**Kick-off: three-pole plug-in relay for control cabinets**

Panel builders need a small plug-in relay that lets a 12 V DC control circuit switch three separate load circuits. When one fails, an electrician pulls it out and plugs in another. We plan 200,000 a year at a factory cost of no more than €6.

**Plug.** It must fit the round 11-pin socket: pins 2.36 mm across and about 11 mm long, evenly spaced on a 19.05 mm circle. A central post is 8 mm across and 14.2 mm long, with a key 2.3 mm wide and 1.2 mm high between pins 1 and 11. Poles (common, closed at rest, open at rest) are pins 1-5-4, 3-7-6 and 11-8-9. The coil is on 2 and 10.

**Room.** Sockets stand at 40 mm pitch, so the body may be 39 mm square at most and rise 60 mm above the socket. Only the socket's grip holds it, often sideways: 100 g at most.

**Duty**
- Each pole carries and switches 10 A at 250 V AC or 28 V DC, resistive, for 100,000 operations.
- The coil takes no more than 1.8 W at 12 V, cold. The relay must pull in at 9.6 V, even warm from service in a 55 °C cabinet, and let go by 1.2 V.
- Basic insulation between poles, and between poles and coil: 1.5 mm through air, 2.5 mm over surfaces.
- A 1 mm wire must not get in. Electricians want to see the contacts without opening anything.
- It survives a 100 g knock in transport and a straight 100 N pull out of the socket.

**Our shop.** We make small electrical parts in metal and plastic and assemble them by hand. We have no furnace for annealing magnetic iron, and skilled solderers are our scarcest labour.

The designer's answer:

**What the socket and the supply leave us**

The plug fixes one end. Within 39 mm square and 60 mm height I need one magnet, three changeover poles and nine load connections. Two figures govern the magnet: 1.8 W at 12 V, and pull-in at 9.6 V when the copper is hot. Two govern the poles: 10 A each, and 1.5 mm of air between them. I take a body 35 mm square and 53 mm above the socket.

**Which way the coil lies**

The coil could stand along the plug's axis, with the contacts beyond it at the closed end. That fits in 60 mm, but the six fixed contacts would then be wired past a magnet about 20 mm long. I lay the coil across the axis instead. The armature hinges near the closed end and the contacts sit just behind the base. The six fixed-contact links become arcs under 10 mm long up to their pins, and only the three commons need long leads. With solderers scarce, that settles it.

**Blades that ride on the armature**

Blades with fixed roots, pushed by a sliding card, would need no flexing leads. They add a guided piece and another tolerance between armature and contact. I fix the three blades straight to the armature and accept three flexible AWG16 leads.

The poles are 7 mm apart and the blades 5 mm wide in front of their clamp, so 2.0 mm of air is left between them. At 5.4 mm wide they would leave 1.6 mm, just 0.1 mm over the need. At the clamp the outer blades widen again on their outer side, to keep the metal beside their rivet holes. The contact sits 27.8 mm from the hinge. A 2° swing moves it 0.97 mm: 0.70 mm is open gap and 0.27 mm is overtravel, which bends the blade and makes the contact force.

Each blade is 0.25 mm beryllium copper, free for 12 mm. Its rate is 3 × 130,000 × 0.00651 / 12³ = 1.47 N/mm, so a closed make contact gets 0.40 N. The stress at the clamp is 0.40 × 12 / 0.052 = 92 MPa. The alloy is chosen less for strength than to keep its force when warm.

**The return spring sets the closed-at-rest contacts**

The spring is 0.55 mm stainless wire, 5 mm across, with 13 coils. At 0.70 N/mm, stretched 6.1 mm, it pulls 4.3 N on a 5 mm arm. That gives 4.3 × 5 / 27.8 / 3 = 0.26 N on each break contact. Notches in the armature's tail and in the brass anchor hold the loops in place. Bending the anchor's tip up trims the pull-in voltage.

**A magnet for 1.8 W**

The winding is 2,400 turns of 0.16 mm wire between diameters of 8 and 20.2 mm. The mean turn is 44 mm, so the wire is 106 m long and has about 91 Ω: 1.6 W at 12 V.

At 9.6 V this gives 250 ampere-turns cold. The loaded break contacts bend their blades, so at rest the armature stands 0.3° further open than the 2°. With the gap at the pole's centre then 0.69 mm, the ideal field is 0.46 T, and a 10 mm pole pulls about 6.5 N, or 87 N mm about the hinge. The spring needs 21.5 N mm. Leakage and iron losses may take half of the pull.

The core's shank is 6 mm, 28 mm² in section. The yoke's back is 20 × 1.9 mm, 38 mm², and only the armature's short neck at the hinge is smaller than the core, so thicker strip would mostly add weight. At 3 mm thick, yoke and armature would add about 13 g and nearly use up the mass allowance.

We cannot anneal, so the steel will keep some magnetism. A brass rivet in the armature holds a 0.15 mm gap at the pole.

**Keeping mains off the iron**

The iron floats inside an insulating case. A 2.6 mm spacer parts the blades from the armature, and sleeves on the blade carrier sheathe the screws that pass through the middle blade. Ribs between the blade roots lengthen the surface path. On the contact board, 2.7 mm remains between the brackets' shoulders. On a flat base the pin collars would have 2.5 mm of surface between them, with nothing to spare. A groove 1 mm wide and 0.6 mm deep between each pair of pins makes that 3.7 mm.

**Materials and processes at 200,000 a year**

- *Base:* compression-moulded phenolic, which does not soften when the pins are dipped in solder. The holes run along the pull, and screw threads sit in moulded-in brass inserts.
- *Cover:* injection-moulded clear polycarbonate with drafted walls and no vents, thick only at the skirt's corners, where the screws go.
- *Bobbin, spacer and carrier:* injection-moulded glass-filled PBT, with thin sections of about 0.8 mm.
- *Contact board:* pressed SMC, 1.6 mm thick, with slots for the brackets.
- *Yoke, armature, blades, brackets, anchor and coil tags:* stamped strip. The armature is then drilled and tapped.
- *Core, pins and contacts:* cold headed. The pins are hollow so that a stripped wire passes through and is soldered at the tip.

The €6 aim decides three things. One outer blade serves both sides, turned over. One bracket serves all six places. Silver is used only in the contact rivets, about 1.7 g in all.

Screws, washer, blade rivets, inserts and solder are bought.

**Building it from the plug upwards**

1. Fit the pins into the base and roll over their inner ends. Thread in the three common leads and two coil leads while the base is open.
2. Rivet the fixed contacts to their brackets, press these into the board, clinch the tails and solder on the six links. Draw the links through their pins as the board goes down.
3. Wind the bobbin. Rivet the core through bobbin, yoke and anchor. Two dowels on the yoke find the board, and two M2 screws clamp both to the base. Solder the coil leads to their tags and bend the brackets to a gauge.
4. Build the armature with its spacer, blades and carrier. Slide the blades between the fixed contacts, seat the armature and hook on the spring.
5. Solder the common leads to the blades, trim and dip the pins, then screw on the cover.

**Check against the brief**

- *Plug dimensions and pin order:* met as drawn, with pins 2.36 × 10.9 mm on a 19.05 mm circle, a post 8 × 14.2 mm and a key 2.29 × 1.19 mm.
- *Body:* met, 35 mm square and 53 mm above the socket.
- *Mass:* met, 85 g calculated.
- *Coil power:* met by calculation, 1.6 W cold.
- *Pull-in at 9.6 V, warm:* to be tested. I estimate 9.3 V hot, which is a thin margin. If made relays need more than 9.6 V, the spring or the pole must be resized.
- *Release by 1.2 V:* to be tested. I estimate about 3.8 V, but unannealed steel makes this uncertain.
- *10 A, both load voltages, 100,000 operations:* to be tested.
- *Insulation:* to be tested on made parts. Nominal sizes give 2.0 mm of air between blades and 1.8 mm between brackets. Over surfaces they give 3.7 mm between pin collars and 2.7 mm between the brackets' shoulders. The brackets are now the tightest place, with 0.3 mm of air and 0.2 mm of surface left for tolerances. The coil's pins are spaced from the poles' pins like all the others, and 2.6 mm parts the blades from the armature, which floats, so that is only part of the path from pole to coil.
- *1 mm wire, visible contacts:* met. The case has no openings and the cover is clear.
- *100 g knock:* to be tested. About 52 g of magnet and armature, centred 17.8 mm behind the yoke's ears, gives 51 × 17.8 / 7.8 = 116 MPa in them; DC01 yields at 140 MPa or more.
- *100 N pull:* to be tested. Each cover screw takes 50 N over 4.2 mm of full thread, about 1.7 MPa in the plastic.
- *€6:* not costed. It needs prices for the bought parts and a timed build before release.
- *Scarce solderers:* not shown. Each relay has 13 joints soldered by hand besides the 11 dipped pins, and the shop must work out whether it can staff that.

**Trade-offs and open points**

- Beside their rivet holes the outer blades have only 0.55 mm² of metal, or 18 A/mm² over a short length.
- The armature narrows to 26 mm² at the hinge, slightly less than the core.
- Play at the hinge lets the contacts wander sideways by an estimated 0.4 to 0.5 mm.
- A weak spring could leave a break contact with about 0.2 N. This stays open: if 10 A overheats such a contact, the spring must be stronger, and the magnet with it.
- The closed case keeps in the heat of coil and poles. How hot they get at 10 A per pole in a 55 °C cabinet is still to be measured; if too hot, the blades need more section.

design.py (build123d, millimetres) builds the pieces and their assembly, and ends with product, the parts list, where each made piece names the folder of its shop programs. Its other words: bodies: what moves as one, the first standing still; joins: how the copies of a body hold; joints: a tree, each at 0 in the pose drawn; stops: copies that meet at the end of a range; followers: pushed along until they touch; springs: their two ends; order: each copy with the way it comes from, and how far; show: about six seconds of the product at work; set: formed after fitting; flexes: a piece that bends as the hinge; in_place: wound, tied or threaded where it sits; yearly: how many are made in a year; spec: the ratings, loads, sizes and flows of such a product; turn: leaves its place by turning; tools: tool points with their payload; harnesses: wires and cables with their ends, holds and runs, cut to length.

FILE: design.py
from math import cos, radians, sin, sqrt

from build123d import *


# The plug's axis runs along y, the cover meets the base at y = 0, and the coil stands upright.
BODY, CORNER_R = 35, 2.5
AXIS_Z = BODY / 2
DRAFT, LONG_DRAFT = 1, 0.55

# Plug: 11-pin submagnal base, for the round 11-pin relay socket
PINS, PIN_CIRCLE, PIN_D, PIN_L = 11, 19.05, 2.36, 10.9
PIN_NOSE, SOLDER_H, SOLDER_DEPTH = 0.15, 0.45, 3
PIN_BORE, PIN_HOLE = 1.7, 2.4  # the bore takes stripped AWG16
COLLAR_D, COLLAR_H = 2.85, 0.5
FLARE_D, FLARE_H = 3.2, 0.3
POST_D, POST_L, POST_R = 8, 14.2, 0.8
KEY_W, KEY_H, KEY_L = 2.29, 1.19, 12.7

# Base
FLANGE_T, BOSS_D, BASE_T = 3.5, 32.5, 5.5
FLOOR_T, WELL_D, RIM_H, POST_BORE = 2.4, 26.5, 1, 4
FUNNEL_D, FUNNEL_MOUTH, FUNNEL_H = 3.4, 4.4, 1  # they lead the wires in and part the flares
MOAT_L, MOAT_W, MOAT_DEPTH = 5, 1, 0.6  # grooves that part the pins' collars
PILLAR_X, PILLAR_Z, PILLAR_W, PILLAR_L = 12.6, 11, 6, 7
INSERT_D, INSERT_L, INSERT_THREAD = 3, 6.5, 5.5
SCREW_PITCH, SCREW_HOLE, PILOT_D, PILOT_DEPTH = 30.2, 2.5, 1.9, 7

# Cover
COVER_L, WALL, END_R = 47.5, 1.3, 1.3
FLUTE_R, FLUTE_WALL, LIP_R, SKIRT_L = 3.7, 1.9, 1.8, 8.3
MOUTH_L, MOUTH_STEP = 7, 0.1
PANEL_INSET, PANEL_DEPTH = 2.8, 0.2

# Yoke
YOKE_T, YOKE_W, YOKE_BEND_R = 1.9, 20, 1
YOKE_Z, HINGE_Y, HINGE_Z = 3.4, 37, 23
HORN_W, HORN_H = 3, 3  # in a knock the cover stops the armature before it clears them
EAR_ROOT, EAR_IN, EAR_OUT, EAR_R = 5.5, 7.8, 12.5, 3.2  # wide enough for a shock of 100 g
DOWEL_X, DOWEL_Z, DOWEL_D, DOWEL_H, DOWEL_HOLE, DOWEL_SLOT = 9.1, 9.5, 1.95, 1, 2, 2.3

# Core and coil
COIL_Y = 23.5
CORE_D, POLE_D, POLE_H = 6, 10, 1.5
CORE_TAIL_D, CORE_HOLE, CORE_SET_D, CORE_SET_H = 4, 4.1, 5.6, 0.8
BOBBIN_D, CHEEK_T, CHEEK_RIM, BOBBIN_BORE, BARREL_D = 21.5, 1, 0.9, 6.2, 8
WINDING_D, WRAP_T = 20.2, 0.2
CRUSH_D, CRUSH_H = 1.1, 0.2  # pips, as the core's head flattens them
GROOVE_X, GROOVE_W, GROOVE_FLOOR, OUTLET_L, OUTLET_FLOOR = 0.9, 0.8, 0.7, 3.5, 0.2
LUG_W, LUG_REACH, LUG_L, LUG_T = 10.9, 12, 4.5, 2.3
TAG_X, TAG_W, TAG_L, TAG_T, TAG_GRIP, TAG_PRESS = 3, 2, 6, 0.46, 3, 0.04
BARB_Y, BARB_L, BARB_H = 1.5, 0.8, 0.15
FOOT_TOP = YOKE_Z + YOKE_T

# Armature, measured from the hinge: y toward the closed end, z up
SWING = 2
ARM_T, ARM_FRONT, ARM_BACK, ARM_PLAY = 1.9, -20.6, 2.2, 0.12
PIP_Y, PIP_D, PIP_HEAD_D, PIP_HEAD_H, RESIDUAL = -17.6, 2, 2.8, 0.4, 0.15
CARRIER_W, CARRIER_FRONT, CARRIER_BACK, CARRIER_R = 20, -15.8, -2.2, 2.5
CARRIER_T, PAD_W, PAD_H = 1.55, 6.4, 0.4
HEAD_SEAT, WASHER_SEAT, SEAT_DEPTH = 4.2, 5.1, 0.3  # the screws end 0.4 inside the armature
SPACER_T, SPACER_BACK, POCKET_D, POCKET_DEPTH = 2.6, -2.7, 3.6, 1.3
SHELF_W, SHELF_END, SHELF_T = 10, 1.5, 1.2
SLEEVE_D, SLEEVE_BORE, SLEEVE_H, SLEEVE_HOLE = 3.7, 2.1, 2.7, 3.75
RIB_W, RIB_H, RIB_PLAY, NOTCH_L = 0.8, 0.9, 0.1, 1.2
FIXING_YS = (-12, -5.6)
M2, RIVET_HOLE, WASHER_T = 2, 2.1, 0.3

# Poles
POLE_PITCH, CONTACT_Y = 7, -27.8  # a comb gauge spaces the blades while they are riveted and screwed
BLADE_T, BLADE_W, FREE_W, BLADE_TIP = 0.25, 5.4, 5, 2.3  # narrower in front of the clamp, for air between the poles
ROOT_W, ROOT_GAP, WIRE_HOLE = 7.4, 1.7, 1.7
SOLDER_TAG_W, SOLDER_TAG_L, BEAD_D, BEAD_H = 3.4, 4, 3.2, 1.2
CONTACT_D, CONTACT_H, CONTACT_DOME, CONTACT_SHANK, CONTACT_HOLE = 4, 1, 0.25, 2, 2.1
CONTACT_SET_D, CONTACT_SET_H = 3, 0.3
CONTACT_GAP = 0.7  # the swing gives 0.27 more, which bends the blades
BRACKET_T, BRACKET_W, BRACKET_TIP, BRACKET_TAIL_W, CLINCH_L = 0.76, 5.2, 2.6, 3.2, 2.3
SHOULDER_W, SHOULDER_L = 4.3, 0.7  # 2.7 of board lies between the poles
CLINCH_R, CLINCH_ANGLE = 0.6, 105  # the bend starts at the slot's mouth
SLOT_PLAY, SLOT_PRESS = 0.1, 0.02  # across the tail and on its thickness
BOARD_Y, BOARD_T, BOARD_W, BOARD_TOP = 4.2, 1.6, 21.5, 33.4
BOARD_FOOT, BOARD_SHOULDER, WINDOW_W, WINDOW_TOP, LEAD_HOLE = 6.5, 20, 12.4, 19.5, 3

# Return spring
SPRING_ARM, SPRING_D, SPRING_WIRE = 5, 5, 0.55
TAIL_W, NECK_W, TAIL_END = 3.4, 2.4, 3
NECK_L, NECK_MOUTH = 1, 2.4
ANCHOR_T, ANCHOR_W, ANCHOR_NECK = 0.61, 8, 1.8

POLE_XS = (-POLE_PITCH, 0, POLE_PITCH)
OUTER_ROOT_X, NOTCH_END = ROOT_W / 2 + ROOT_GAP, CARRIER_FRONT + NOTCH_L
BLADE_Z = ARM_T + SPACER_T
CARRIER_Z = BLADE_Z + BLADE_T
HEAD_Z = CARRIER_Z + CARRIER_T + PAD_H - SEAT_DEPTH
SCREW_SPOTS = [(0, y) for y in FIXING_YS]
RIVET_SPOTS = [(x, y) for x in (-POLE_PITCH, POLE_PITCH) for y in FIXING_YS]
PILLAR_SPOTS = [(x, AXIS_Z - PILLAR_Z) for x in (-PILLAR_X, PILLAR_X)]
BOARD_BACK = BOARD_Y + BOARD_T
CORE_L = HINGE_Z - RESIDUAL - POLE_H - FOOT_TOP
BOBBIN_H = CORE_L - CRUSH_H
WINDING_H = BOBBIN_H - 2 * CHEEK_T
TAG_Z = CHEEK_RIM - LUG_T / 2

PLUG = Location((0, 0, AXIS_Z), (-90, 0, 0))
COIL = Pos(0, COIL_Y, FOOT_TOP)
ARM = Location((0, HINGE_Y, HINGE_Z), (-SWING, 0, 0))  # released


def on_arm(x, y, z):
    return (ARM * Pos(x, y, z)).position


def pin_spot(number):
    """x and z of a pin: they count clockwise from the key, seen from the socket."""
    angle = radians((number - 0.5) * 360 / PINS)
    return -PIN_CIRCLE / 2 * sin(angle), AXIS_Z - PIN_CIRCLE / 2 * cos(angle)


REST = on_arm(0, CONTACT_Y, BLADE_Z + BLADE_T / 2)
BREAK_Z = REST.Z + BLADE_T / 2 + 2 * CONTACT_H
MAKE_Z = REST.Z - BLADE_T / 2 - 2 * CONTACT_H - CONTACT_GAP - BRACKET_T
SPRING_Y = HINGE_Y + SPRING_ARM
LOOP_R, LOOP_EYE_R = (SPRING_D - SPRING_WIRE) / 2, SPRING_D / 2 - SPRING_WIRE
SPRING_Z = YOKE_Z - ANCHOR_T + sqrt(LOOP_EYE_R ** 2 - ANCHOR_NECK ** 2 / 4) - LOOP_R
SPRING_L = on_arm(0, SPRING_ARM, ARM_T).Z - sqrt(LOOP_EYE_R ** 2 - NECK_W ** 2 / 4) + LOOP_R - SPRING_Z
CLINCH_Y = BOARD_Y - REST.Y + CLINCH_R * sin(radians(CLINCH_ANGLE)) + CLINCH_L * cos(radians(CLINCH_ANGLE))
FOOT_FRONT = BOARD_BACK + YOKE_T + YOKE_BEND_R - COIL_Y
FOOT_BACK = HINGE_Y - YOKE_T - YOKE_BEND_R - COIL_Y
TIP_Y = CONTACT_Y - BLADE_TIP
SIDE_EYE = (BLADE_W / 2 + SOLDER_TAG_L - SOLDER_TAG_W / 2, FIXING_YS[1])
SIDE_X = POLE_PITCH + SIDE_EYE[0]
TAIL_EYE = (0, CARRIER_BACK + SOLDER_TAG_L - SOLDER_TAG_W / 2)
EYE_SPOTS = [(-SIDE_X, SIDE_EYE[1]), TAIL_EYE, (SIDE_X, SIDE_EYE[1])]

# Holes of the flat pieces: x, y, diameter
TAG_HOLES = [(0, TAG_GRIP - TAG_L + 1.1, 0.8)]
ANCHOR_HOLES = [(0, 0, CORE_HOLE)]
ARM_HOLES = [(0, PIP_Y, PIP_D)]
BRACKET_HOLES = [(0, 0, CONTACT_HOLE)]
MIDDLE_HOLES = [(0, CONTACT_Y, CONTACT_HOLE), *[(0, y, SLEEVE_HOLE) for y in FIXING_YS], (*TAIL_EYE, WIRE_HOLE)]
OUTER_HOLES = [(0, CONTACT_Y, CONTACT_HOLE), *[(0, y, RIVET_HOLE) for y in FIXING_YS], (*SIDE_EYE, WIRE_HOLE)]
BOARD_HOLES = [*[(x, PILLAR_Z, SCREW_HOLE) for x in (-PILLAR_X, PILLAR_X)],
               (-DOWEL_X, DOWEL_Z, DOWEL_HOLE), (*pin_spot(3), LEAD_HOLE)]
BOARD_SLOTS = [(x, z + BRACKET_T / 2) for z in (BREAK_Z, MAKE_Z) for x in POLE_XS]


def mirrored(half):
    return half + [(-x, y, r) for x, y, r in reversed(half)]


def outline(corners):
    """A face from its corners, each (x, y, radius)."""
    with BuildSketch(mode=Mode.PRIVATE) as face:
        Polygon(*[(x, y) for x, y, _ in corners], align=None)
        for x, y, r in corners:
            if r:
                fillet(face.vertices().sort_by_distance((x, y, 0))[0], r)
    return face.sketch


def plate(corners, holes, thickness):
    """A flat stamping from its corners and its holes, each (x, y, diameter)."""
    with BuildPart(mode=Mode.PRIVATE) as piece:
        with BuildSketch():
            add(outline(corners))
            for x, y, d in holes:
                with Locations((x, y)):
                    Circle(d / 2, mode=Mode.SUBTRACT)
        extrude(amount=thickness)
    return piece.part


def fluted(inset, flute_inset, lip_r):
    """The cover's section, so far inside its skin."""
    with BuildSketch(mode=Mode.PRIVATE) as section:
        Rectangle(BODY - 2 * inset, BODY - 2 * inset)
        with GridLocations(BODY, BODY, 2, 2):
            Circle(FLUTE_R + flute_inset, mode=Mode.SUBTRACT)
        fillet(section.vertices(), lip_r)
    return section.sketch


def stepped(start, *steps, bore=0):
    """A round piece along z from start, each step (diameter, length)."""
    with BuildPart(mode=Mode.PRIVATE) as piece:
        for d, length in steps:
            with BuildSketch(Plane.XY.offset(start)):
                Circle(d / 2)
                if bore:
                    Circle(bore / 2, mode=Mode.SUBTRACT)
            extrude(amount=length)
            start += length
    return piece.part


def domed(d, height, rise):
    """A round head whose top is a spherical cap."""
    r = (d ** 2 / 4 + rise ** 2) / (2 * rise)
    with BuildPart(mode=Mode.PRIVATE) as head:
        add(stepped(0, (d, 2 * height)))
        with Locations((0, 0, height - r)):
            Sphere(r, mode=Mode.INTERSECT)
    return head.part


def cored(z, spots, d, depth):
    """Holes in a moulding, from the face at z, with the draft of their core pins."""
    with BuildPart(mode=Mode.PRIVATE) as pins:
        with BuildSketch(Plane.XY.offset(z)):
            with Locations(*spots):
                Circle(d / 2)
        extrude(amount=depth, taper=LONG_DRAFT)
    return pins.part


def make_cover():
    with BuildPart() as cover:
        extrude(fluted(0, 0, LIP_R), COVER_L, taper=LONG_DRAFT)
        fillet(cover.edges().group_by(Axis.Z)[-1], END_R)
        with BuildSketch():
            RectangleRounded(BODY, BODY, CORNER_R)
        extrude(amount=SKIRT_L, taper=LONG_DRAFT)
        extrude(fluted(WALL, FLUTE_WALL, LIP_R / 2), COVER_L - PANEL_DEPTH - WALL, taper=LONG_DRAFT, mode=Mode.SUBTRACT)
        extrude(fluted(WALL - MOUTH_STEP, FLUTE_WALL - MOUTH_STEP, LIP_R / 2), MOUTH_L, taper=LONG_DRAFT, mode=Mode.SUBTRACT)
        add(cored(0, GridLocations(SCREW_PITCH, SCREW_PITCH, 2, 2), PILOT_D, PILOT_DEPTH), mode=Mode.SUBTRACT)
        with BuildSketch(Plane.XY.offset(COVER_L)):
            add(fluted(PANEL_INSET, PANEL_INSET, LIP_R / 2))
        extrude(amount=-PANEL_DEPTH, mode=Mode.SUBTRACT)
    return cover.part


def make_base():
    face = Plane.XY.offset(-BASE_T)
    floor = face.offset(FLOOR_T + FUNNEL_H)
    with BuildPart() as base:
        with BuildSketch():
            RectangleRounded(BODY, BODY, CORNER_R)
        extrude(amount=-FLANGE_T, taper=DRAFT)
        fillet(base.edges().group_by(Axis.Z)[0], 0.3)
        with BuildSketch(Plane.XY.offset(-FLANGE_T)):
            Circle(BOSS_D / 2)
        extrude(amount=FLANGE_T - BASE_T, taper=DRAFT)
        chamfer(base.edges().group_by(Axis.Z)[0], 0.25)
        with BuildSketch(face):
            Circle(POST_D / 2)
        extrude(amount=-POST_L, taper=LONG_DRAFT)
        fillet(base.edges().group_by(Axis.Z)[0], POST_R)
        with BuildSketch(face):
            with Locations((0, POST_D / 2)):
                RectangleRounded(KEY_W, 2 * KEY_H, 0.6)
        extrude(amount=-KEY_L, taper=LONG_DRAFT)
        with BuildSketch():  # the rim centres the cover
            Circle(BODY / 2 - WALL)
        extrude(amount=RIM_H, taper=DRAFT)
        with BuildSketch(Plane.XY.offset(RIM_H)):
            Circle(WELL_D / 2)
        extrude(amount=floor.origin.Z - RIM_H, taper=DRAFT, mode=Mode.SUBTRACT)
        with BuildSketch(floor):
            with Locations(*PILLAR_SPOTS):
                SlotOverall(PILLAR_L, PILLAR_W, rotation=90)
        extrude(amount=BOARD_Y - floor.origin.Z, taper=DRAFT)
        with BuildSketch(floor):
            Circle(POST_BORE / 2)
        extrude(amount=-POST_L - FUNNEL_H, taper=DRAFT, mode=Mode.SUBTRACT)
        with Locations(floor), PolarLocations(PIN_CIRCLE / 2, PINS, -90):
            Hole(PIN_HOLE / 2, FLOOR_T + FUNNEL_H)
            Cone(FUNNEL_D / 2, FUNNEL_MOUTH / 2, FUNNEL_H, align=(Align.CENTER, Align.CENTER, Align.MAX), mode=Mode.SUBTRACT)
        with BuildSketch(face):  # the surface path between two pins leads down and up a groove
            with PolarLocations(PIN_CIRCLE / 2, PINS, 90):
                SlotOverall(MOAT_L, MOAT_W)
        extrude(amount=MOAT_DEPTH, taper=DRAFT, mode=Mode.SUBTRACT)
        add(cored(-FLANGE_T, [(s, -s) for s in (-SCREW_PITCH / 2, SCREW_PITCH / 2)], SCREW_HOLE, FLANGE_T), mode=Mode.SUBTRACT)
        with Locations(*PILLAR_SPOTS):
            add(stepped(BOARD_Y, (INSERT_D, -INSERT_L)), mode=Mode.SUBTRACT)
    return base.part


def make_insert():
    with BuildPart() as insert:
        add(stepped(0, (INSERT_D, -INSERT_L)))
        Hole(M2 / 2, INSERT_THREAD)
    return insert.part


def make_pin(flare=(FLARE_D, FLARE_H), mouth=0.3):
    """The pins stand in a gauge plate while their inner ends are rolled over."""
    with BuildPart() as pin:
        add(stepped(-PIN_L, (PIN_D, PIN_L - COLLAR_H), (COLLAR_D, COLLAR_H), (PIN_D, FLOOR_T), flare))
        chamfer(pin.edges().group_by(Axis.Z)[0], PIN_NOSE)
        Hole(PIN_BORE / 2)
        if mouth:
            chamfer(pin.edges().group_by(Axis.Z)[-1].sort_by(SortBy.RADIUS)[0], mouth)
    return pin.part


def make_solder_tip():
    with BuildPart() as solder:
        add(domed(PIN_D - 2 * PIN_NOSE, SOLDER_H, SOLDER_H))
        add(stepped(-SOLDER_DEPTH, (PIN_BORE, SOLDER_DEPTH)))
    return solder.part


def make_solder_bead():
    return domed(BEAD_D, BEAD_H, BEAD_H)


def yoke_edges():
    """One side of the yoke's ear (x, z), foot (x, y) and back (x, z), from the core's seat."""
    eye, side, top = PILLAR_Z - FOOT_TOP, YOKE_W / 2, HINGE_Z - FOOT_TOP
    ear = [(EAR_ROOT, YOKE_BEND_R, 0), (EAR_IN, eye + EAR_R, 1), (PILLAR_X + EAR_R, eye + EAR_R, 2.5),
           (PILLAR_X + EAR_R, eye - EAR_R, 2.5), (EAR_OUT, eye - EAR_R, 0.7), (EAR_OUT, YOKE_BEND_R, 0)]
    foot = [(EAR_ROOT, LUG_L - LUG_REACH + 1, 1), (EAR_ROOT, FOOT_FRONT, 0), (EAR_OUT, FOOT_FRONT, 0),
            (EAR_OUT, FOOT_FRONT + 6, 1), (side, FOOT_FRONT + 9, 1), (side, FOOT_BACK, 0)]
    back = [(side, YOKE_BEND_R, 0), (side, top + HORN_H, 1), (side - HORN_W, top + HORN_H, 0.5), (side - HORN_W, top, 0.1)]
    return ear, foot, back


def make_yoke():
    """The armature rocks on the top edge of its back, between the two horns; half-sheared dowels locate the contact board."""
    ear, foot, back = yoke_edges()
    with BuildPart() as yoke:
        extrude(outline(mirrored(foot)), -YOKE_T)
        Hole(CORE_HOLE / 2)
        for y, way in ((FOOT_FRONT, -1), (FOOT_BACK, 1)):
            ends = yoke.faces().filter_by(Axis.Y).filter_by_position(Axis.Y, y - 0.01, y + 0.01)
            revolve(ends, Axis((0, y, YOKE_BEND_R), (way, 0, 0)), 90)
        with BuildSketch(Plane.XZ.offset(COIL_Y - HINGE_Y)):
            add(outline(mirrored(back)))
        extrude(amount=YOKE_T)
        seat = Plane.XZ.offset(COIL_Y - BOARD_BACK)
        with BuildSketch(seat):
            add(outline(ear))
            with Locations((PILLAR_X, PILLAR_Z - FOOT_TOP)):
                Circle(SCREW_HOLE / 2, mode=Mode.SUBTRACT)
            mirror(about=Plane.YZ)
        extrude(amount=YOKE_T, dir=(0, 1, 0))
        with Locations(seat), Locations((-DOWEL_X, DOWEL_Z - FOOT_TOP), (DOWEL_X, DOWEL_Z - FOOT_TOP)):
            add(stepped(0, (DOWEL_D, DOWEL_H)))
            add(stepped(-YOKE_T, (DOWEL_D, DOWEL_H)), mode=Mode.SUBTRACT)
    return yoke.part


def make_core(tail=(CORE_SET_D, CORE_SET_H)):
    grip = YOKE_T + ANCHOR_T
    with BuildPart() as core:
        add(stepped(-grip - tail[1], tail, (CORE_TAIL_D, grip), (CORE_D, CORE_L), (POLE_D, POLE_H)))
        fillet(core.edges().group_by(Axis.Z)[-1], 0.3)
    return core.part


def make_bobbin(pip=(CRUSH_D, CRUSH_H)):
    """The core's head clamps it, and the lug that carries the tags keys it between the yoke's ears."""
    with BuildPart() as bobbin:
        with BuildSketch(Plane.XZ):
            Polygon((0, 0), (BOBBIN_D / 2, 0), (BOBBIN_D / 2, CHEEK_RIM), (BARREL_D / 2, CHEEK_T),
                    (BARREL_D / 2, BOBBIN_H / 2), (0, BOBBIN_H / 2), align=None)
        revolve()
        with BuildSketch(Plane.XY.offset(BOBBIN_H / 2)):
            Circle(BOBBIN_BORE / 2)
        extrude(amount=-BOBBIN_H / 2, taper=-LONG_DRAFT, mode=Mode.SUBTRACT)
        mirror(about=Plane.XY.offset(BOBBIN_H / 2))
        with PolarLocations(BARREL_D / 2, 4, 45):
            add(stepped(BOBBIN_H, pip))
        with BuildSketch(Plane.XY.offset(CHEEK_RIM - LUG_T)):
            with Locations((0, LUG_L / 2 - LUG_REACH)):
                RectangleRounded(LUG_W, LUG_L, 0.5)
        extrude(amount=LUG_T)
        with BuildSketch(Plane.XZ.offset(LUG_REACH)):
            with Locations((-TAG_X, TAG_Z), (TAG_X, TAG_Z)):
                Rectangle(TAG_W - TAG_PRESS, TAG_T)
        extrude(amount=-TAG_GRIP, mode=Mode.SUBTRACT)
        # The winding's start and finish leave in grooves, under the turns and the tape
        for floor, length in ((GROOVE_FLOOR, LUG_REACH - BARREL_D / 2), (OUTLET_FLOOR, OUTLET_L)):
            with BuildSketch(Plane.XZ.offset(LUG_REACH)):
                with Locations((-GROOVE_X, floor), (GROOVE_X, floor)):
                    Rectangle(GROOVE_W, CHEEK_T, align=(Align.CENTER, Align.MIN))
            extrude(amount=-length, mode=Mode.SUBTRACT)
    return bobbin.part


def make_winding():
    return stepped(0, (WINDING_D, WINDING_H), bore=BARREL_D)


def make_coil_wrap():
    return stepped(0, (WINDING_D + 2 * WRAP_T, WINDING_H), bore=WINDING_D)


def tag_edge():
    side = TAG_W / 2
    return mirrored([(side, TAG_GRIP - TAG_L, 0.6), (side, BARB_Y, 0), (side + BARB_H, BARB_Y, 0),
                     (side, BARB_Y + BARB_L, 0), (side, TAG_GRIP, 0.4)])


def make_coil_tag():
    return plate(tag_edge(), TAG_HOLES, TAG_T)


def spring_neck(width, y):
    """One side of the neck that a loop of the spring lies in, and of the head that keeps it there."""
    return [(width / 2, y + NECK_L / 2, 0.8), (TAIL_W / 2, y + NECK_MOUTH / 2, 0.8), (TAIL_W / 2, y + TAIL_END, 0.8)]


def anchor_edge():
    seat = SPRING_Y - COIL_Y
    return mirrored([(ANCHOR_W / 2, -ANCHOR_W / 2, 3), (ANCHOR_W / 2, FOOT_BACK, 3), (ANCHOR_NECK / 2, seat - 0.7, 0.8),
                     *spring_neck(ANCHOR_NECK, seat)])


def make_spring_anchor():
    """Its tip is bent up to lower the pull-in voltage."""
    return plate(anchor_edge(), ANCHOR_HOLES, ANCHOR_T)


def armature_edge():
    """A notch in each side of the tail keeps the spring's loop on its lever arm."""
    side, notch = YOKE_W / 2, YOKE_W / 2 - HORN_W - ARM_PLAY
    return mirrored([(side, ARM_FRONT, 3), (side, -YOKE_T - ARM_PLAY, 0.8), (notch, -YOKE_T - ARM_PLAY, 0.2),
                     (notch, ARM_PLAY, 0.2), (side, ARM_PLAY, 0.8), (side, ARM_BACK, 0.8),
                     (TAIL_W / 2, ARM_BACK, 0.8), (TAIL_W / 2, SPRING_ARM - NECK_MOUTH / 2, 0.8),
                     (NECK_W / 2, SPRING_ARM - NECK_L / 2, 0.8), *spring_neck(NECK_W, SPRING_ARM)])


def make_armature():
    with BuildPart() as armature:
        add(plate(armature_edge(), ARM_HOLES, ARM_T))
        with Locations(*SCREW_SPOTS):
            Hole(M2 / 2)
    return armature.part


def make_residual_rivet():
    """It keeps the armature off the pole, so that leftover magnetism can't hold it."""
    return stepped(-RESIDUAL, (PIP_HEAD_D, RESIDUAL), (PIP_D, ARM_T), (PIP_HEAD_D, PIP_HEAD_H))


def carrier_edge():
    return mirrored([(CARRIER_W / 2, CARRIER_FRONT, 1), (CARRIER_W / 2, CARRIER_BACK, CARRIER_R)])


def bars(left, right, front, back, height):
    """A block and its mirror image."""
    with BuildPart(mode=Mode.PRIVATE) as pair:
        with BuildSketch():
            with Locations((0, (front + back) / 2)), GridLocations(left + right, 0, 2, 1):
                Rectangle(right - left, back - front)
        extrude(amount=height)
    return pair.part


def ribs(width, height, back):
    """Barriers between the blades' roots, inside the clamp."""
    middle = OUTER_ROOT_X - ROOT_GAP / 2
    return bars(middle - width / 2, middle + width / 2, NOTCH_END, back, height)


def notches(height):
    """Where the blades leave the clamp, the plastic between them is cut back to where they lie 2.9 apart."""
    return bars(FREE_W / 2, OUTER_ROOT_X, CARRIER_FRONT, NOTCH_END, height)


def carrier_grooves():
    depth = RIB_H - BLADE_T + RIB_PLAY
    return ribs(RIB_W + 2 * RIB_PLAY, depth, CARRIER_BACK) + notches(depth)


def make_blade_spacer():
    with BuildPart() as spacer:
        extrude(outline(carrier_edge()), -SPACER_T)
        split(bisect_by=Plane.XZ.offset(-SPACER_BACK))  # clear of the yoke's horns
        with BuildSketch(Plane.XY.offset(-SPACER_T)):  # a shelf covers the iron under the middle blade's tag
            with Locations((0, SPACER_BACK)):
                RectangleRounded(SHELF_W, 2 * (SHELF_END - SPACER_BACK), 1)
        extrude(amount=SHELF_T)
        add(ribs(RIB_W, RIB_H, SPACER_BACK))
        add(notches(-SPACER_T), mode=Mode.SUBTRACT)
        with Locations(*SCREW_SPOTS):
            Hole(SLEEVE_D / 2 + RIB_PLAY)
        with Locations(*RIVET_SPOTS):
            Hole(POCKET_D / 2, POCKET_DEPTH)
    return spacer.part


def make_blade_carrier():
    """Its sleeves locate the middle blade and sheathe the screws down through the spacer."""
    top = CARRIER_T + PAD_H
    with BuildPart() as carrier:
        extrude(outline(carrier_edge()), CARRIER_T, taper=DRAFT)
        fillet(carrier.edges().group_by(Axis.Z)[-1], 0.4)
        with BuildSketch():
            SlotCenterPoint((0, sum(FIXING_YS) / 2), SCREW_SPOTS[0], PAD_W)
        extrude(amount=top)
        add(carrier_grooves(), mode=Mode.SUBTRACT)
        for spot, d, depth in zip(SCREW_SPOTS, (HEAD_SEAT, WASHER_SEAT), (SEAT_DEPTH, SEAT_DEPTH + WASHER_T)):
            with Locations(spot):
                add(stepped(-SLEEVE_H, (SLEEVE_D, SLEEVE_H)))
                add(stepped(top - depth, (d, depth)), mode=Mode.SUBTRACT)
                Hole(SLEEVE_BORE / 2)
        with Locations(*RIVET_SPOTS):
            Hole(RIVET_HOLE / 2)
    return carrier.part


def middle_blade_edge():
    return mirrored([(FREE_W / 2, TIP_Y, 1.5), (FREE_W / 2, NOTCH_END + 0.3, 1), (ROOT_W / 2, NOTCH_END + 2, 1),
                     (ROOT_W / 2, CARRIER_BACK, 1.2), (SOLDER_TAG_W / 2, CARRIER_BACK, 0.5),
                     (SOLDER_TAG_W / 2, CARRIER_BACK + SOLDER_TAG_L, 1)])


def outer_blade_edge():
    side, free, inner, y = BLADE_W / 2, FREE_W / 2, OUTER_ROOT_X - POLE_PITCH, FIXING_YS[1]
    return [(free, TIP_Y, 1.5), (free, CARRIER_FRONT - 0.2, 0.8), (side, NOTCH_END - 0.6, 0.8),
            (side, y - SOLDER_TAG_W / 2, 0.5), (side + SOLDER_TAG_L, y - SOLDER_TAG_W / 2, 1),
            (side + SOLDER_TAG_L, y + SOLDER_TAG_W / 2, 1), (inner, y + SOLDER_TAG_W / 2, 1), (inner, NOTCH_END - 0.6, 0.8),
            (-free, CARRIER_FRONT - 0.2, 0.8), (-free, TIP_Y, 1.5)]


def make_middle_blade():
    return plate(middle_blade_edge(), MIDDLE_HOLES, BLADE_T)


def make_outer_blade():
    return plate(outer_blade_edge(), OUTER_HOLES, BLADE_T)


def contact_head():
    return domed(CONTACT_D, CONTACT_H, CONTACT_DOME)


def make_fixed_contact():
    with BuildPart() as contact:
        add(contact_head())
        add(stepped(-BRACKET_T - CONTACT_SET_H, (CONTACT_SET_D, CONTACT_SET_H), (CONTACT_SHANK, BRACKET_T)))
    return contact.part


def make_moving_contact():
    with BuildPart() as contact:
        add(contact_head())
        mirror(about=Plane.XY.offset(-BLADE_T / 2))
        add(stepped(-BLADE_T, (CONTACT_SHANK, BLADE_T)))
    return contact.part


def bracket_edge(tail_end):
    shoulder = BOARD_BACK - REST.Y
    return mirrored([(BRACKET_TAIL_W / 2, tail_end, 0), (BRACKET_TAIL_W / 2, shoulder, 0), (SHOULDER_W / 2, shoulder, 0),
                     (SHOULDER_W / 2, shoulder + SHOULDER_L, 0.4), (BRACKET_W / 2, shoulder + 2 * SHOULDER_L, 0.4),
                     (BRACKET_W / 2, BRACKET_TIP, 0.5)])


def make_contact_bracket():
    """Its shoulders bear on the board's back and its tail is clinched on the front; it is bent to set gap and overtravel."""
    with BuildPart() as bracket:
        add(plate(bracket_edge(CLINCH_Y), BRACKET_HOLES, BRACKET_T))
        section, bend = bracket.faces().sort_by(Axis.Y)[0], Axis((0, CLINCH_Y, -CLINCH_R), (1, 0, 0))
        revolve(section, bend, CLINCH_ANGLE)
        extrude(section.rotate(bend, CLINCH_ANGLE), CLINCH_L)
    return bracket.part


def board_edge():
    out = PILLAR_X + EAR_R
    return mirrored([(WINDOW_W / 2, WINDOW_TOP, 2), (WINDOW_W / 2, BOARD_FOOT, 1), (out, BOARD_FOOT, 2), (out, BOARD_SHOULDER - 4, 2),
                     (BOARD_W / 2, BOARD_SHOULDER + 1, 2), (BOARD_W / 2, BOARD_TOP, 1.5)])


def make_contact_board():
    # The corners of the brackets' tails bite into the round ends of the slots
    with BuildPart() as board:
        add(plate(board_edge(), BOARD_HOLES, BOARD_T))
        with BuildSketch():
            with Locations(*BOARD_SLOTS):
                SlotOverall(BRACKET_TAIL_W + SLOT_PLAY, BRACKET_T - SLOT_PRESS)
            with Locations((DOWEL_X, DOWEL_Z)):
                SlotOverall(DOWEL_SLOT, DOWEL_HOLE)
        extrude(amount=BOARD_T, mode=Mode.SUBTRACT)
    return board.part


def make_return_spring():
    start = 1.6 * LOOP_R
    with BuildPart() as spring:
        add(stepped(start, (SPRING_D, SPRING_L - 2 * start), bore=2 * LOOP_EYE_R))
        with Locations((0, 0, LOOP_R), (0, 0, SPRING_L - LOOP_R)):
            Torus(LOOP_R, SPRING_WIRE / 2, rotation=(90, 0, 0))
        add(stepped(0, (2 * SPRING_D, SPRING_L)), mode=Mode.INTERSECT)
    return spring.part


def make_screw(d, length, head_d, head_h, point, tip_d):
    with BuildPart() as screw:
        add(stepped(-length, (d, length), (head_d, head_h)))
        fillet(screw.edges().group_by(Axis.Z)[-1], 0.6 * head_h)
        chamfer(screw.edges().group_by(Axis.Z)[0], (d - tip_d) / 2, point, reference=screw.faces().sort_by(Axis.Z)[0])
        for plane in (Plane.XZ, Plane.YZ):
            with BuildSketch(plane):
                Polygon((-1.1, head_h), (-0.3, 0.5), (0.3, 0.5), (1.1, head_h), align=None)
            extrude(amount=0.25, both=True, mode=Mode.SUBTRACT)
    return screw.part


def make_blade_rivet():
    """Semi-tubular rivet 2 x 3, as set."""
    grip = CARRIER_T + BLADE_T
    with BuildPart() as rivet:
        add(stepped(-grip - 0.5, (3, 0.5), (2, grip)))
        add(domed(3.6, 0.6, 0.45))
        with Locations(rivet.faces().sort_by(Axis.Z)[0]):
            Hole(0.7, 0.9)
    return rivet.part

if __name__ == "__main__":
    pin, tag, rivet, outer = make_pin(), make_coil_tag(), make_blade_rivet(), make_outer_blade()
    bracket, fixed, moving = make_contact_bracket(), make_fixed_contact(), make_moving_contact()
    tapping, m2 = make_screw(2.2, 9.5, 4.2, 1.8, 1.76, 0.4), make_screw(M2, 6, 4, 1.6, 0.24, 1.5)
    insert, yoke_screw, bead = make_insert(), make_screw(M2, 8, 4, 1.6, 0.24, 1.5), make_solder_bead()
    solder, pin_spots = make_solder_tip(), [pin_spot(n + 1) for n in range(PINS)]
    assembly = Compound(children=[
        PLUG * make_base(),  # Base-1
        *[PLUG * Pos(x, y, BOARD_Y) * insert for x, y in PILLAR_SPOTS],  # Insert
        PLUG * make_cover(),  # Cover-1
        *[Location((x, -BASE_T, z), (-90, 0, 0)) * pin for x, z in pin_spots],  # Pin
        *[Location((x, -BASE_T - PIN_L, z), (90, 0, 0)) * solder for x, z in pin_spots],  # Solder tip
        *[Location((s, -FLANGE_T, AXIS_Z + s), (90, 0, 0)) * tapping for s in (-SCREW_PITCH / 2, SCREW_PITCH / 2)],  # Cover screw
        *[Location((x, BOARD_BACK + YOKE_T, PILLAR_Z), (-90, 0, 0)) * yoke_screw for x in (-PILLAR_X, PILLAR_X)],  # Yoke screw
        COIL * make_yoke(),  # Yoke-1
        COIL * make_core(),  # Core-1
        COIL * make_bobbin(),  # Bobbin-1
        COIL * Pos(0, 0, CHEEK_T) * make_winding(),  # Winding-1
        COIL * Pos(0, 0, CHEEK_T) * make_coil_wrap(),  # Coil wrap-1
        *[COIL * Pos(x, -LUG_REACH, TAG_Z - TAG_T / 2) * tag for x in (-TAG_X, TAG_X)],  # Coil tag
        Location((0, BOARD_BACK, 0), (90, 0, 0)) * make_contact_board(),  # Contact board-1
        *[Pos(x, REST.Y, z) * bracket for z in (BREAK_Z, MAKE_Z) for x in POLE_XS],  # Contact bracket
        *[Location((x, REST.Y, BREAK_Z), (180, 0, 0)) * fixed for x in POLE_XS],  # Fixed contact
        *[Pos(x, REST.Y, MAKE_Z + BRACKET_T) * fixed for x in POLE_XS],  # Fixed contact
        ARM * make_armature(),  # Armature-1
        ARM * Pos(0, PIP_Y, 0) * make_residual_rivet(),  # Residual rivet-1
        ARM * Pos(0, 0, BLADE_Z) * make_blade_spacer(),  # Blade spacer-1
        ARM * Pos(0, 0, CARRIER_Z) * make_blade_carrier(),  # Blade carrier-1
        ARM * Location((-POLE_PITCH, 0, CARRIER_Z), (0, 180, 0)) * outer,  # Outer blade-1
        ARM * Pos(0, 0, BLADE_Z) * make_middle_blade(),  # Middle blade-1
        ARM * Pos(POLE_PITCH, 0, BLADE_Z) * outer,  # Outer blade-2
        *[ARM * Pos(x, CONTACT_Y, CARRIER_Z) * moving for x in POLE_XS],  # Moving contact
        *[ARM * Pos(x, y, CARRIER_Z + CARRIER_T) * rivet for x, y in RIVET_SPOTS],  # Blade rivet
        *[ARM * Pos(x, y, CARRIER_Z) * bead for x, y in EYE_SPOTS],  # Solder bead
        ARM * Pos(0, FIXING_YS[1], HEAD_Z - WASHER_T) * stepped(0, (5, WASHER_T), bore=2.2),  # Washer-1
        *[ARM * Pos(0, y, HEAD_Z) * m2 for y in FIXING_YS],  # Carrier screw
        Pos(0, COIL_Y, YOKE_Z - ANCHOR_T) * make_spring_anchor(),  # Spring anchor-1
        Pos(0, SPRING_Y, SPRING_Z) * make_return_spring(),  # Return spring-1
    ])

BLADES = ["Outer blade-1", "Middle blade-1", "Outer blade-2"]
UP, DOWN, FRONT, BACK = (0, 0, 1), (0, 0, -1), (0, -1, 0), (0, 1, 0)


def made(name, material, finish, **more):
    return {name: {"folder": name.lower().replace(" ", "_"), "material": material, "finish": finish, **more}}


def copies(name, count):
    return [f"{name}-{n + 1}" for n in range(count)]


def put(names, way, travel):
    return {"put": names, "from": way, "travel": travel}


POLES = [(1, 5, 4), (3, 7, 6), (11, 8, 9)]  # the pins of each pole: common, break, make
MINUS, PLUS = 2, 10
AMPS, COIL_AMPS = 10, 0.126
LINK_Y, LINK_LENGTHS = BOARD_Y - 1.8, [(4.9, 7.3, 8.6), (4.1, 4.8, 8.6)]


def soldered(copy, at, out):
    return {"on": copy, "by": "solder", "at": at, "out": out}


def pin_end(number):
    x, z = pin_spot(number)
    return soldered(f"Pin-{number}", [x, FLOOR_T - FLARE_H - BASE_T, z], BACK)


def wire(name, net, start, end, way, size, amps, after):
    return {"name": name, "after": after, "ends": {"a": start, "b": end},
            "runs": [["a", *way, "b"]], "wires": [[net, "a.1", "b.1", size, amps]]}


def common_lead(pole, z, out, way):
    """It goes into its pin while the base is bare, and onto its blade last."""
    start = soldered(BLADES[pole], on_arm(*EYE_SPOTS[pole], z), out) | {"after": "Return spring-1"}
    return wire(f"Common lead {pole + 1}", f"COM{pole + 1}", start, pin_end(POLES[pole][0]), way, "AWG16 PTFE flex white", AMPS,
                "Pin-1")


def contact_link(pole, row):
    """One arc of wire into a pin; it is soldered to its bracket's tail while the board lies loose."""
    end, net = pin_end(POLES[pole][row + 1]) | {"after": "@contacts"}, f"{('NC', 'NO')[row]}{pole + 1}"
    tail = Vector(POLE_XS[pole], LINK_Y, (BREAK_Z, MAKE_Z)[row] - CLINCH_R - CLINCH_L / 2)
    mouth = Vector(end["at"])
    tail += Vector(mouth.X - tail.X, 0, mouth.Z - tail.Z).normalized() * CLINCH_L / 3  # on the side toward the pin
    reach = mouth - tail
    out = reach + (0, min(-reach.Y, reach.length ** 2 / (-2 * reach.Y)), 0)
    start = soldered(f"Contact bracket-{3 * row + pole + 1}", tail, out.normalized())
    return wire(f"Link {net}", net, start, end, [LINK_LENGTHS[row][pole]], "AWG16 PTFE grey", AMPS, "@bracket 6")


def coil_wires(n, side, pin, net, colour):
    x, y, z = side * TAG_X, COIL_Y - LUG_REACH, FOOT_TOP + TAG_Z
    end = {"on": "Winding-1", "by": "lead", "out": FRONT,
           "at": [side * GROOVE_X, COIL_Y - WINDING_D / 2, FOOT_TOP + (OUTLET_FLOOR + CHEEK_T) / 2]}
    edge = soldered(f"Coil tag-{n}", [x - side * TAG_W / 2, y - 2.2, z + TAG_T], [-side * 0.6, 1, 0.2])
    eye = soldered(f"Coil tag-{n}", [x, y + TAG_GRIP - TAG_L, z], FRONT) | {"after": "Yoke screw-1"}
    # A winding end is the coil's own enamelled wire, not a separate lead
    return [wire(f"Winding end {n}", net, end, edge, [2], "AWG34 brown", COIL_AMPS, "Winding-1"),
            wire(f"Coil lead {n}", net, eye, pin_end(pin), [13.5], f"AWG28 PTFE {colour}", COIL_AMPS, "Pin-1")]


product = {
    "name": "11-pin plug-in power relay",
    "yearly": 200000,
    "pieces": {
        **made("Base", "bakelite", "black plastic"),
        **made("Cover", "PC V0", "clear"),
        **made("Pin", "brass C260", "nickel", set=True),
        **made("Yoke", "steel DC01", "zinc steel"),
        **made("Core", "cold-heading steel C10C", "nickel", set=True),
        **made("Bobbin", "PBT-GF30 V0", "white plastic", set=True),
        **made("Winding", "copper winding", "copper"),
        **made("Coil wrap", "insulation winding", "#2f4f8f plastic"),
        **made("Coil tag", "brass C260", "tin"),
        **made("Contact board", "SMC", "#b5a98c plastic"),
        **made("Contact bracket", "brass C260", "brass", set=True),
        **made("Fixed contact", "fine silver", "silver", set=True),
        **made("Moving contact", "fine silver", "silver", set=True),
        **made("Armature", "steel DC01", "zinc steel"),
        **made("Residual rivet", "brass C260", "brass", set=True),
        **made("Blade spacer", "PBT-GF30 V0", "#3d2a2e plastic"),
        **made("Blade carrier", "PBT-GF30 V0", "#3d2a2e plastic"),
        **made("Outer blade", "beryllium copper", "copper", flexible=True),
        **made("Middle blade", "beryllium copper", "copper", flexible=True),
        **made("Spring anchor", "brass C260", "brass"),
        **made("Return spring", "stainless steel 304", "stainless steel"),  # spring-hard wire
        # Tips and beads are left by soldering the wires into pins and tags, not fitted as pieces
        "Solder tip": {"bought": "solder Sn99Cu1", "material": "tin", "finish": "tin", "grams": 0.04},
        "Solder bead": {"bought": "solder wire Sn99Cu1", "material": "tin", "finish": "tin", "grams": 0.04},
        "Cover screw": {"bought": "TAPPING 2.2x9.5"},
        "Yoke screw": {"bought": "ISO7045 M2x8"},
        "Insert": {"bought": "knurled blind insert for moulding in, M2, 3 x 6.5", "material": "brass", "finish": "brass",
                   "grams": 0.24,
                   "threads": [{"male": False, "d": M2, "pitch": 0.4, "from": [0, 0, 0], "to": [0, 0, -INSERT_THREAD]}]},
        "Carrier screw": {"bought": "ISO7045 M2x6", "finish": "brass"},
        "Washer": {"bought": "ISO7089 M2", "finish": "brass"},
        "Blade rivet": {"bought": "semi-tubular rivet 2 x 3, oval head, steel, grips 1.8", "material": "zinc steel",
                        "finish": "zinc steel", "grams": 0.084, "set": True},
    },
    "bodies": {"frame": ["Base-1"],
               "armature": ["Armature-1", "Residual rivet-1", "Blade spacer-1", "Blade carrier-1", "Washer-1", *BLADES,
                            *copies("Blade rivet", 4), *copies("Carrier screw", 2), *copies("Solder bead", 3)],
               **{f"tip {n}": [f"Moving contact-{n}"] for n in (1, 2, 3)}},
    "joins": [
        *[[pin, "Base-1", "stake"] for pin in copies("Pin", PINS)],
        *[[*pair, "solder"] for pair in zip(copies("Solder tip", PINS), copies("Pin", PINS))],
        *[[*pair, "solder"] for pair in zip(copies("Solder bead", 3), BLADES)],
        *[["Base-1", insert, "overmould"] for insert in copies("Insert", 2)],
        ["Core-1", "Yoke-1", "stake"],
        ["Core-1", "Spring anchor-1", "stake"],
        ["Winding-1", "Bobbin-1", "glue"],  # varnish
        ["Coil wrap-1", "Winding-1", "glue"],  # the tape's own adhesive
        *[[tag, "Bobbin-1", "press"] for tag in copies("Coil tag", 2)],  # barbed
        *[[bracket, "Contact board-1", "stake"] for bracket in copies("Contact bracket", 6)],
        *[[screw, "Armature-1", "glue"] for screw in copies("Carrier screw", 2)],  # thread-locking compound
        *[[*pair, "glue"] for pair in zip(copies("Yoke screw", 2), copies("Insert", 2))],  # likewise
        *[[*pair, "stake"] for pair in zip(copies("Fixed contact", 6), copies("Contact bracket", 6))],
        *[[*pair, "stake"] for pair in zip(copies("Moving contact", 3), BLADES)],
        *[[f"Blade rivet-{n + 1}", f"Outer blade-{n // 2 + 1}", "stake"] for n in range(4)],
        ["Residual rivet-1", "Armature-1", "stake"],
    ],
    # At rest the break contacts bend the blades by 0.17, so the armature opens 0.3 degrees further than drawn
    "joints": [{"name": "pull in", "type": "hinge", "on": "frame", "moves": "armature",
                "at": [0, HINGE_Y, HINGE_Z], "axis": [1, 0, 0], "range": [0, SWING]},
               *[{"name": f"flex {n}", "type": "hinge", "on": "armature", "moves": f"tip {n}", "flexes": blade,
                  "at": on_arm(x, CARRIER_FRONT, BLADE_Z), "axis": [-1, 0, 0], "range": [0, 1.5]}
                 for n, x, blade in zip((1, 2, 3), POLE_XS, BLADES)]],
    "followers": [{"joint": f"flex {n}", "between": [f"Moving contact-{n}", f"Fixed contact-{n + 3}"], "toward": -1}
                  for n in (1, 2, 3)],
    "stops": [*[{"joint": "pull in", "at": 0, "between": [f"Moving contact-{n}", f"Fixed contact-{n}"]} for n in (1, 2, 3)],
              {"joint": "pull in", "at": SWING, "between": ["Residual rivet-1", "Core-1"]}],
    "springs": [{"copy": "Return spring-1", "from": ["frame", [0, SPRING_Y, SPRING_Z]],
                 "to": ["armature", [0, SPRING_Y, SPRING_Z + SPRING_L]]}],
    "harnesses": [
        common_lead(0, BLADE_Z, DOWN, [47, [-12, 22, 12], [-4, 8, 10]]),
        common_lead(1, CARRIER_Z + 0.8, [-1, 0.1, 0.3],
                    [69, [-8.5, 38, 29], [-13.5, 37, 22], [-14.5, 26, 9], [-13, 14, 14], [pin_spot(3)[0], BOARD_BACK, pin_spot(3)[1]]]),
        common_lead(2, BLADE_Z, DOWN, [47, [12, 22, 12], [4, 8, 10]]),
        *[contact_link(pole, row) for row in (0, 1) for pole in (0, 1, 2)],
        *coil_wires(1, -1, MINUS, "COIL-", "black"), *coil_wires(2, 1, PLUS, "COIL+", "red"),
    ],
    "order": [
        {"put": ["Base-1"]},
        put(copies("Insert", 2), BACK, 10),  # moulded in
        put(copies("Pin", PINS), FRONT, 20),
        {"group": "contacts", "steps": [
            {"put": ["Contact board-1"]},
            *[step for n in range(1, 7) for step in (
                {"group": f"bracket {n}", "steps": [{"put": [f"Contact bracket-{n}"]},
                                                    put([f"Fixed contact-{n}"], DOWN if n < 4 else UP, 5)]},
                put([f"@bracket {n}"], BACK, 10))]]},
        put(["@contacts"], BACK, 20),  # its links are threaded one by one while it is held off, then drawn through the pins
        {"group": "magnet", "steps": [
            {"put": ["Yoke-1"]}, put(["Spring anchor-1"], DOWN, 5),
            {"group": "coil", "steps": [{"put": ["Bobbin-1"]}, put(copies("Coil tag", 2), FRONT, 6),
                                        {"put": ["Winding-1"], "in_place": "wound"},
                                        {"put": ["Coil wrap-1"], "in_place": "wound"}]},
            put(["@coil"], UP, 25), put(["Core-1"], UP, 25)]},
        put(["@magnet"], BACK, 20),
        put(copies("Yoke screw", 2), BACK, 45),
        {"group": "rocker", "steps": [
            {"put": ["Armature-1"]}, put(["Residual rivet-1"], UP, 5), put(["Blade spacer-1"], UP, 5),
            *[{"group": blade, "steps": [{"put": [blade]}, put([f"Moving contact-{n}"], UP, 6)]}
              for n, blade in enumerate(BLADES, 1)],
            put(["@Middle blade-1"], UP, 5),
            {"group": "carrier", "steps": [{"put": ["Blade carrier-1"]}, put(["@Outer blade-1"], DOWN, 5),
                                           put(["@Outer blade-2"], DOWN, 5), put(copies("Blade rivet", 4), UP, 5)]},
            put(["@carrier"], UP, 8), put(["Washer-1"], UP, 5), put(copies("Carrier screw", 2), UP, 10)]},
        {"put": ["@rocker"], "turn": {"at": [0, REST.Y + 3, HINGE_Z + HORN_H / 2], "axis": [1, 0, 0], "angle": 8.5},
         "path": [[0, 5.5, 0.6], [0, 0, 15]]},
        put(["Return spring-1"], BACK, 10),
        put(copies("Solder bead", 3), UP, 5),
        put(copies("Solder tip", PINS), FRONT, 8),  # the wires are trimmed at the tips, and the pins are dipped
        put(["Cover-1"], BACK, 50),
        put(copies("Cover screw", 2), FRONT, 12),
    ],
    "show": [{"move": {"pull in": angle}, "seconds": 1} for angle in (SWING, 0) * 3],
    # The fault rating presumes a 10 A fuse in the load circuit; the iron floats inside the insulating case.
    # Coil and contacts have basic insulation, like the neighbouring pins of the plug.
    "spec": {"mates": [["Base-1", "relay 11 pin", [0, -BASE_T, AXIS_Z], BACK]],
             "swap": {"pull": BACK, "grip": "Cover-1", "live": False, "tools": False},
             "volts": 250, "amps": 10, "hz": 50, "ka": 1, "bil_kv": 2.5, "watts_lost": 3.5, "ip": 40, "grams": 85,
             "size": [BODY, COVER_L + BASE_T + POST_L, BODY]},
}
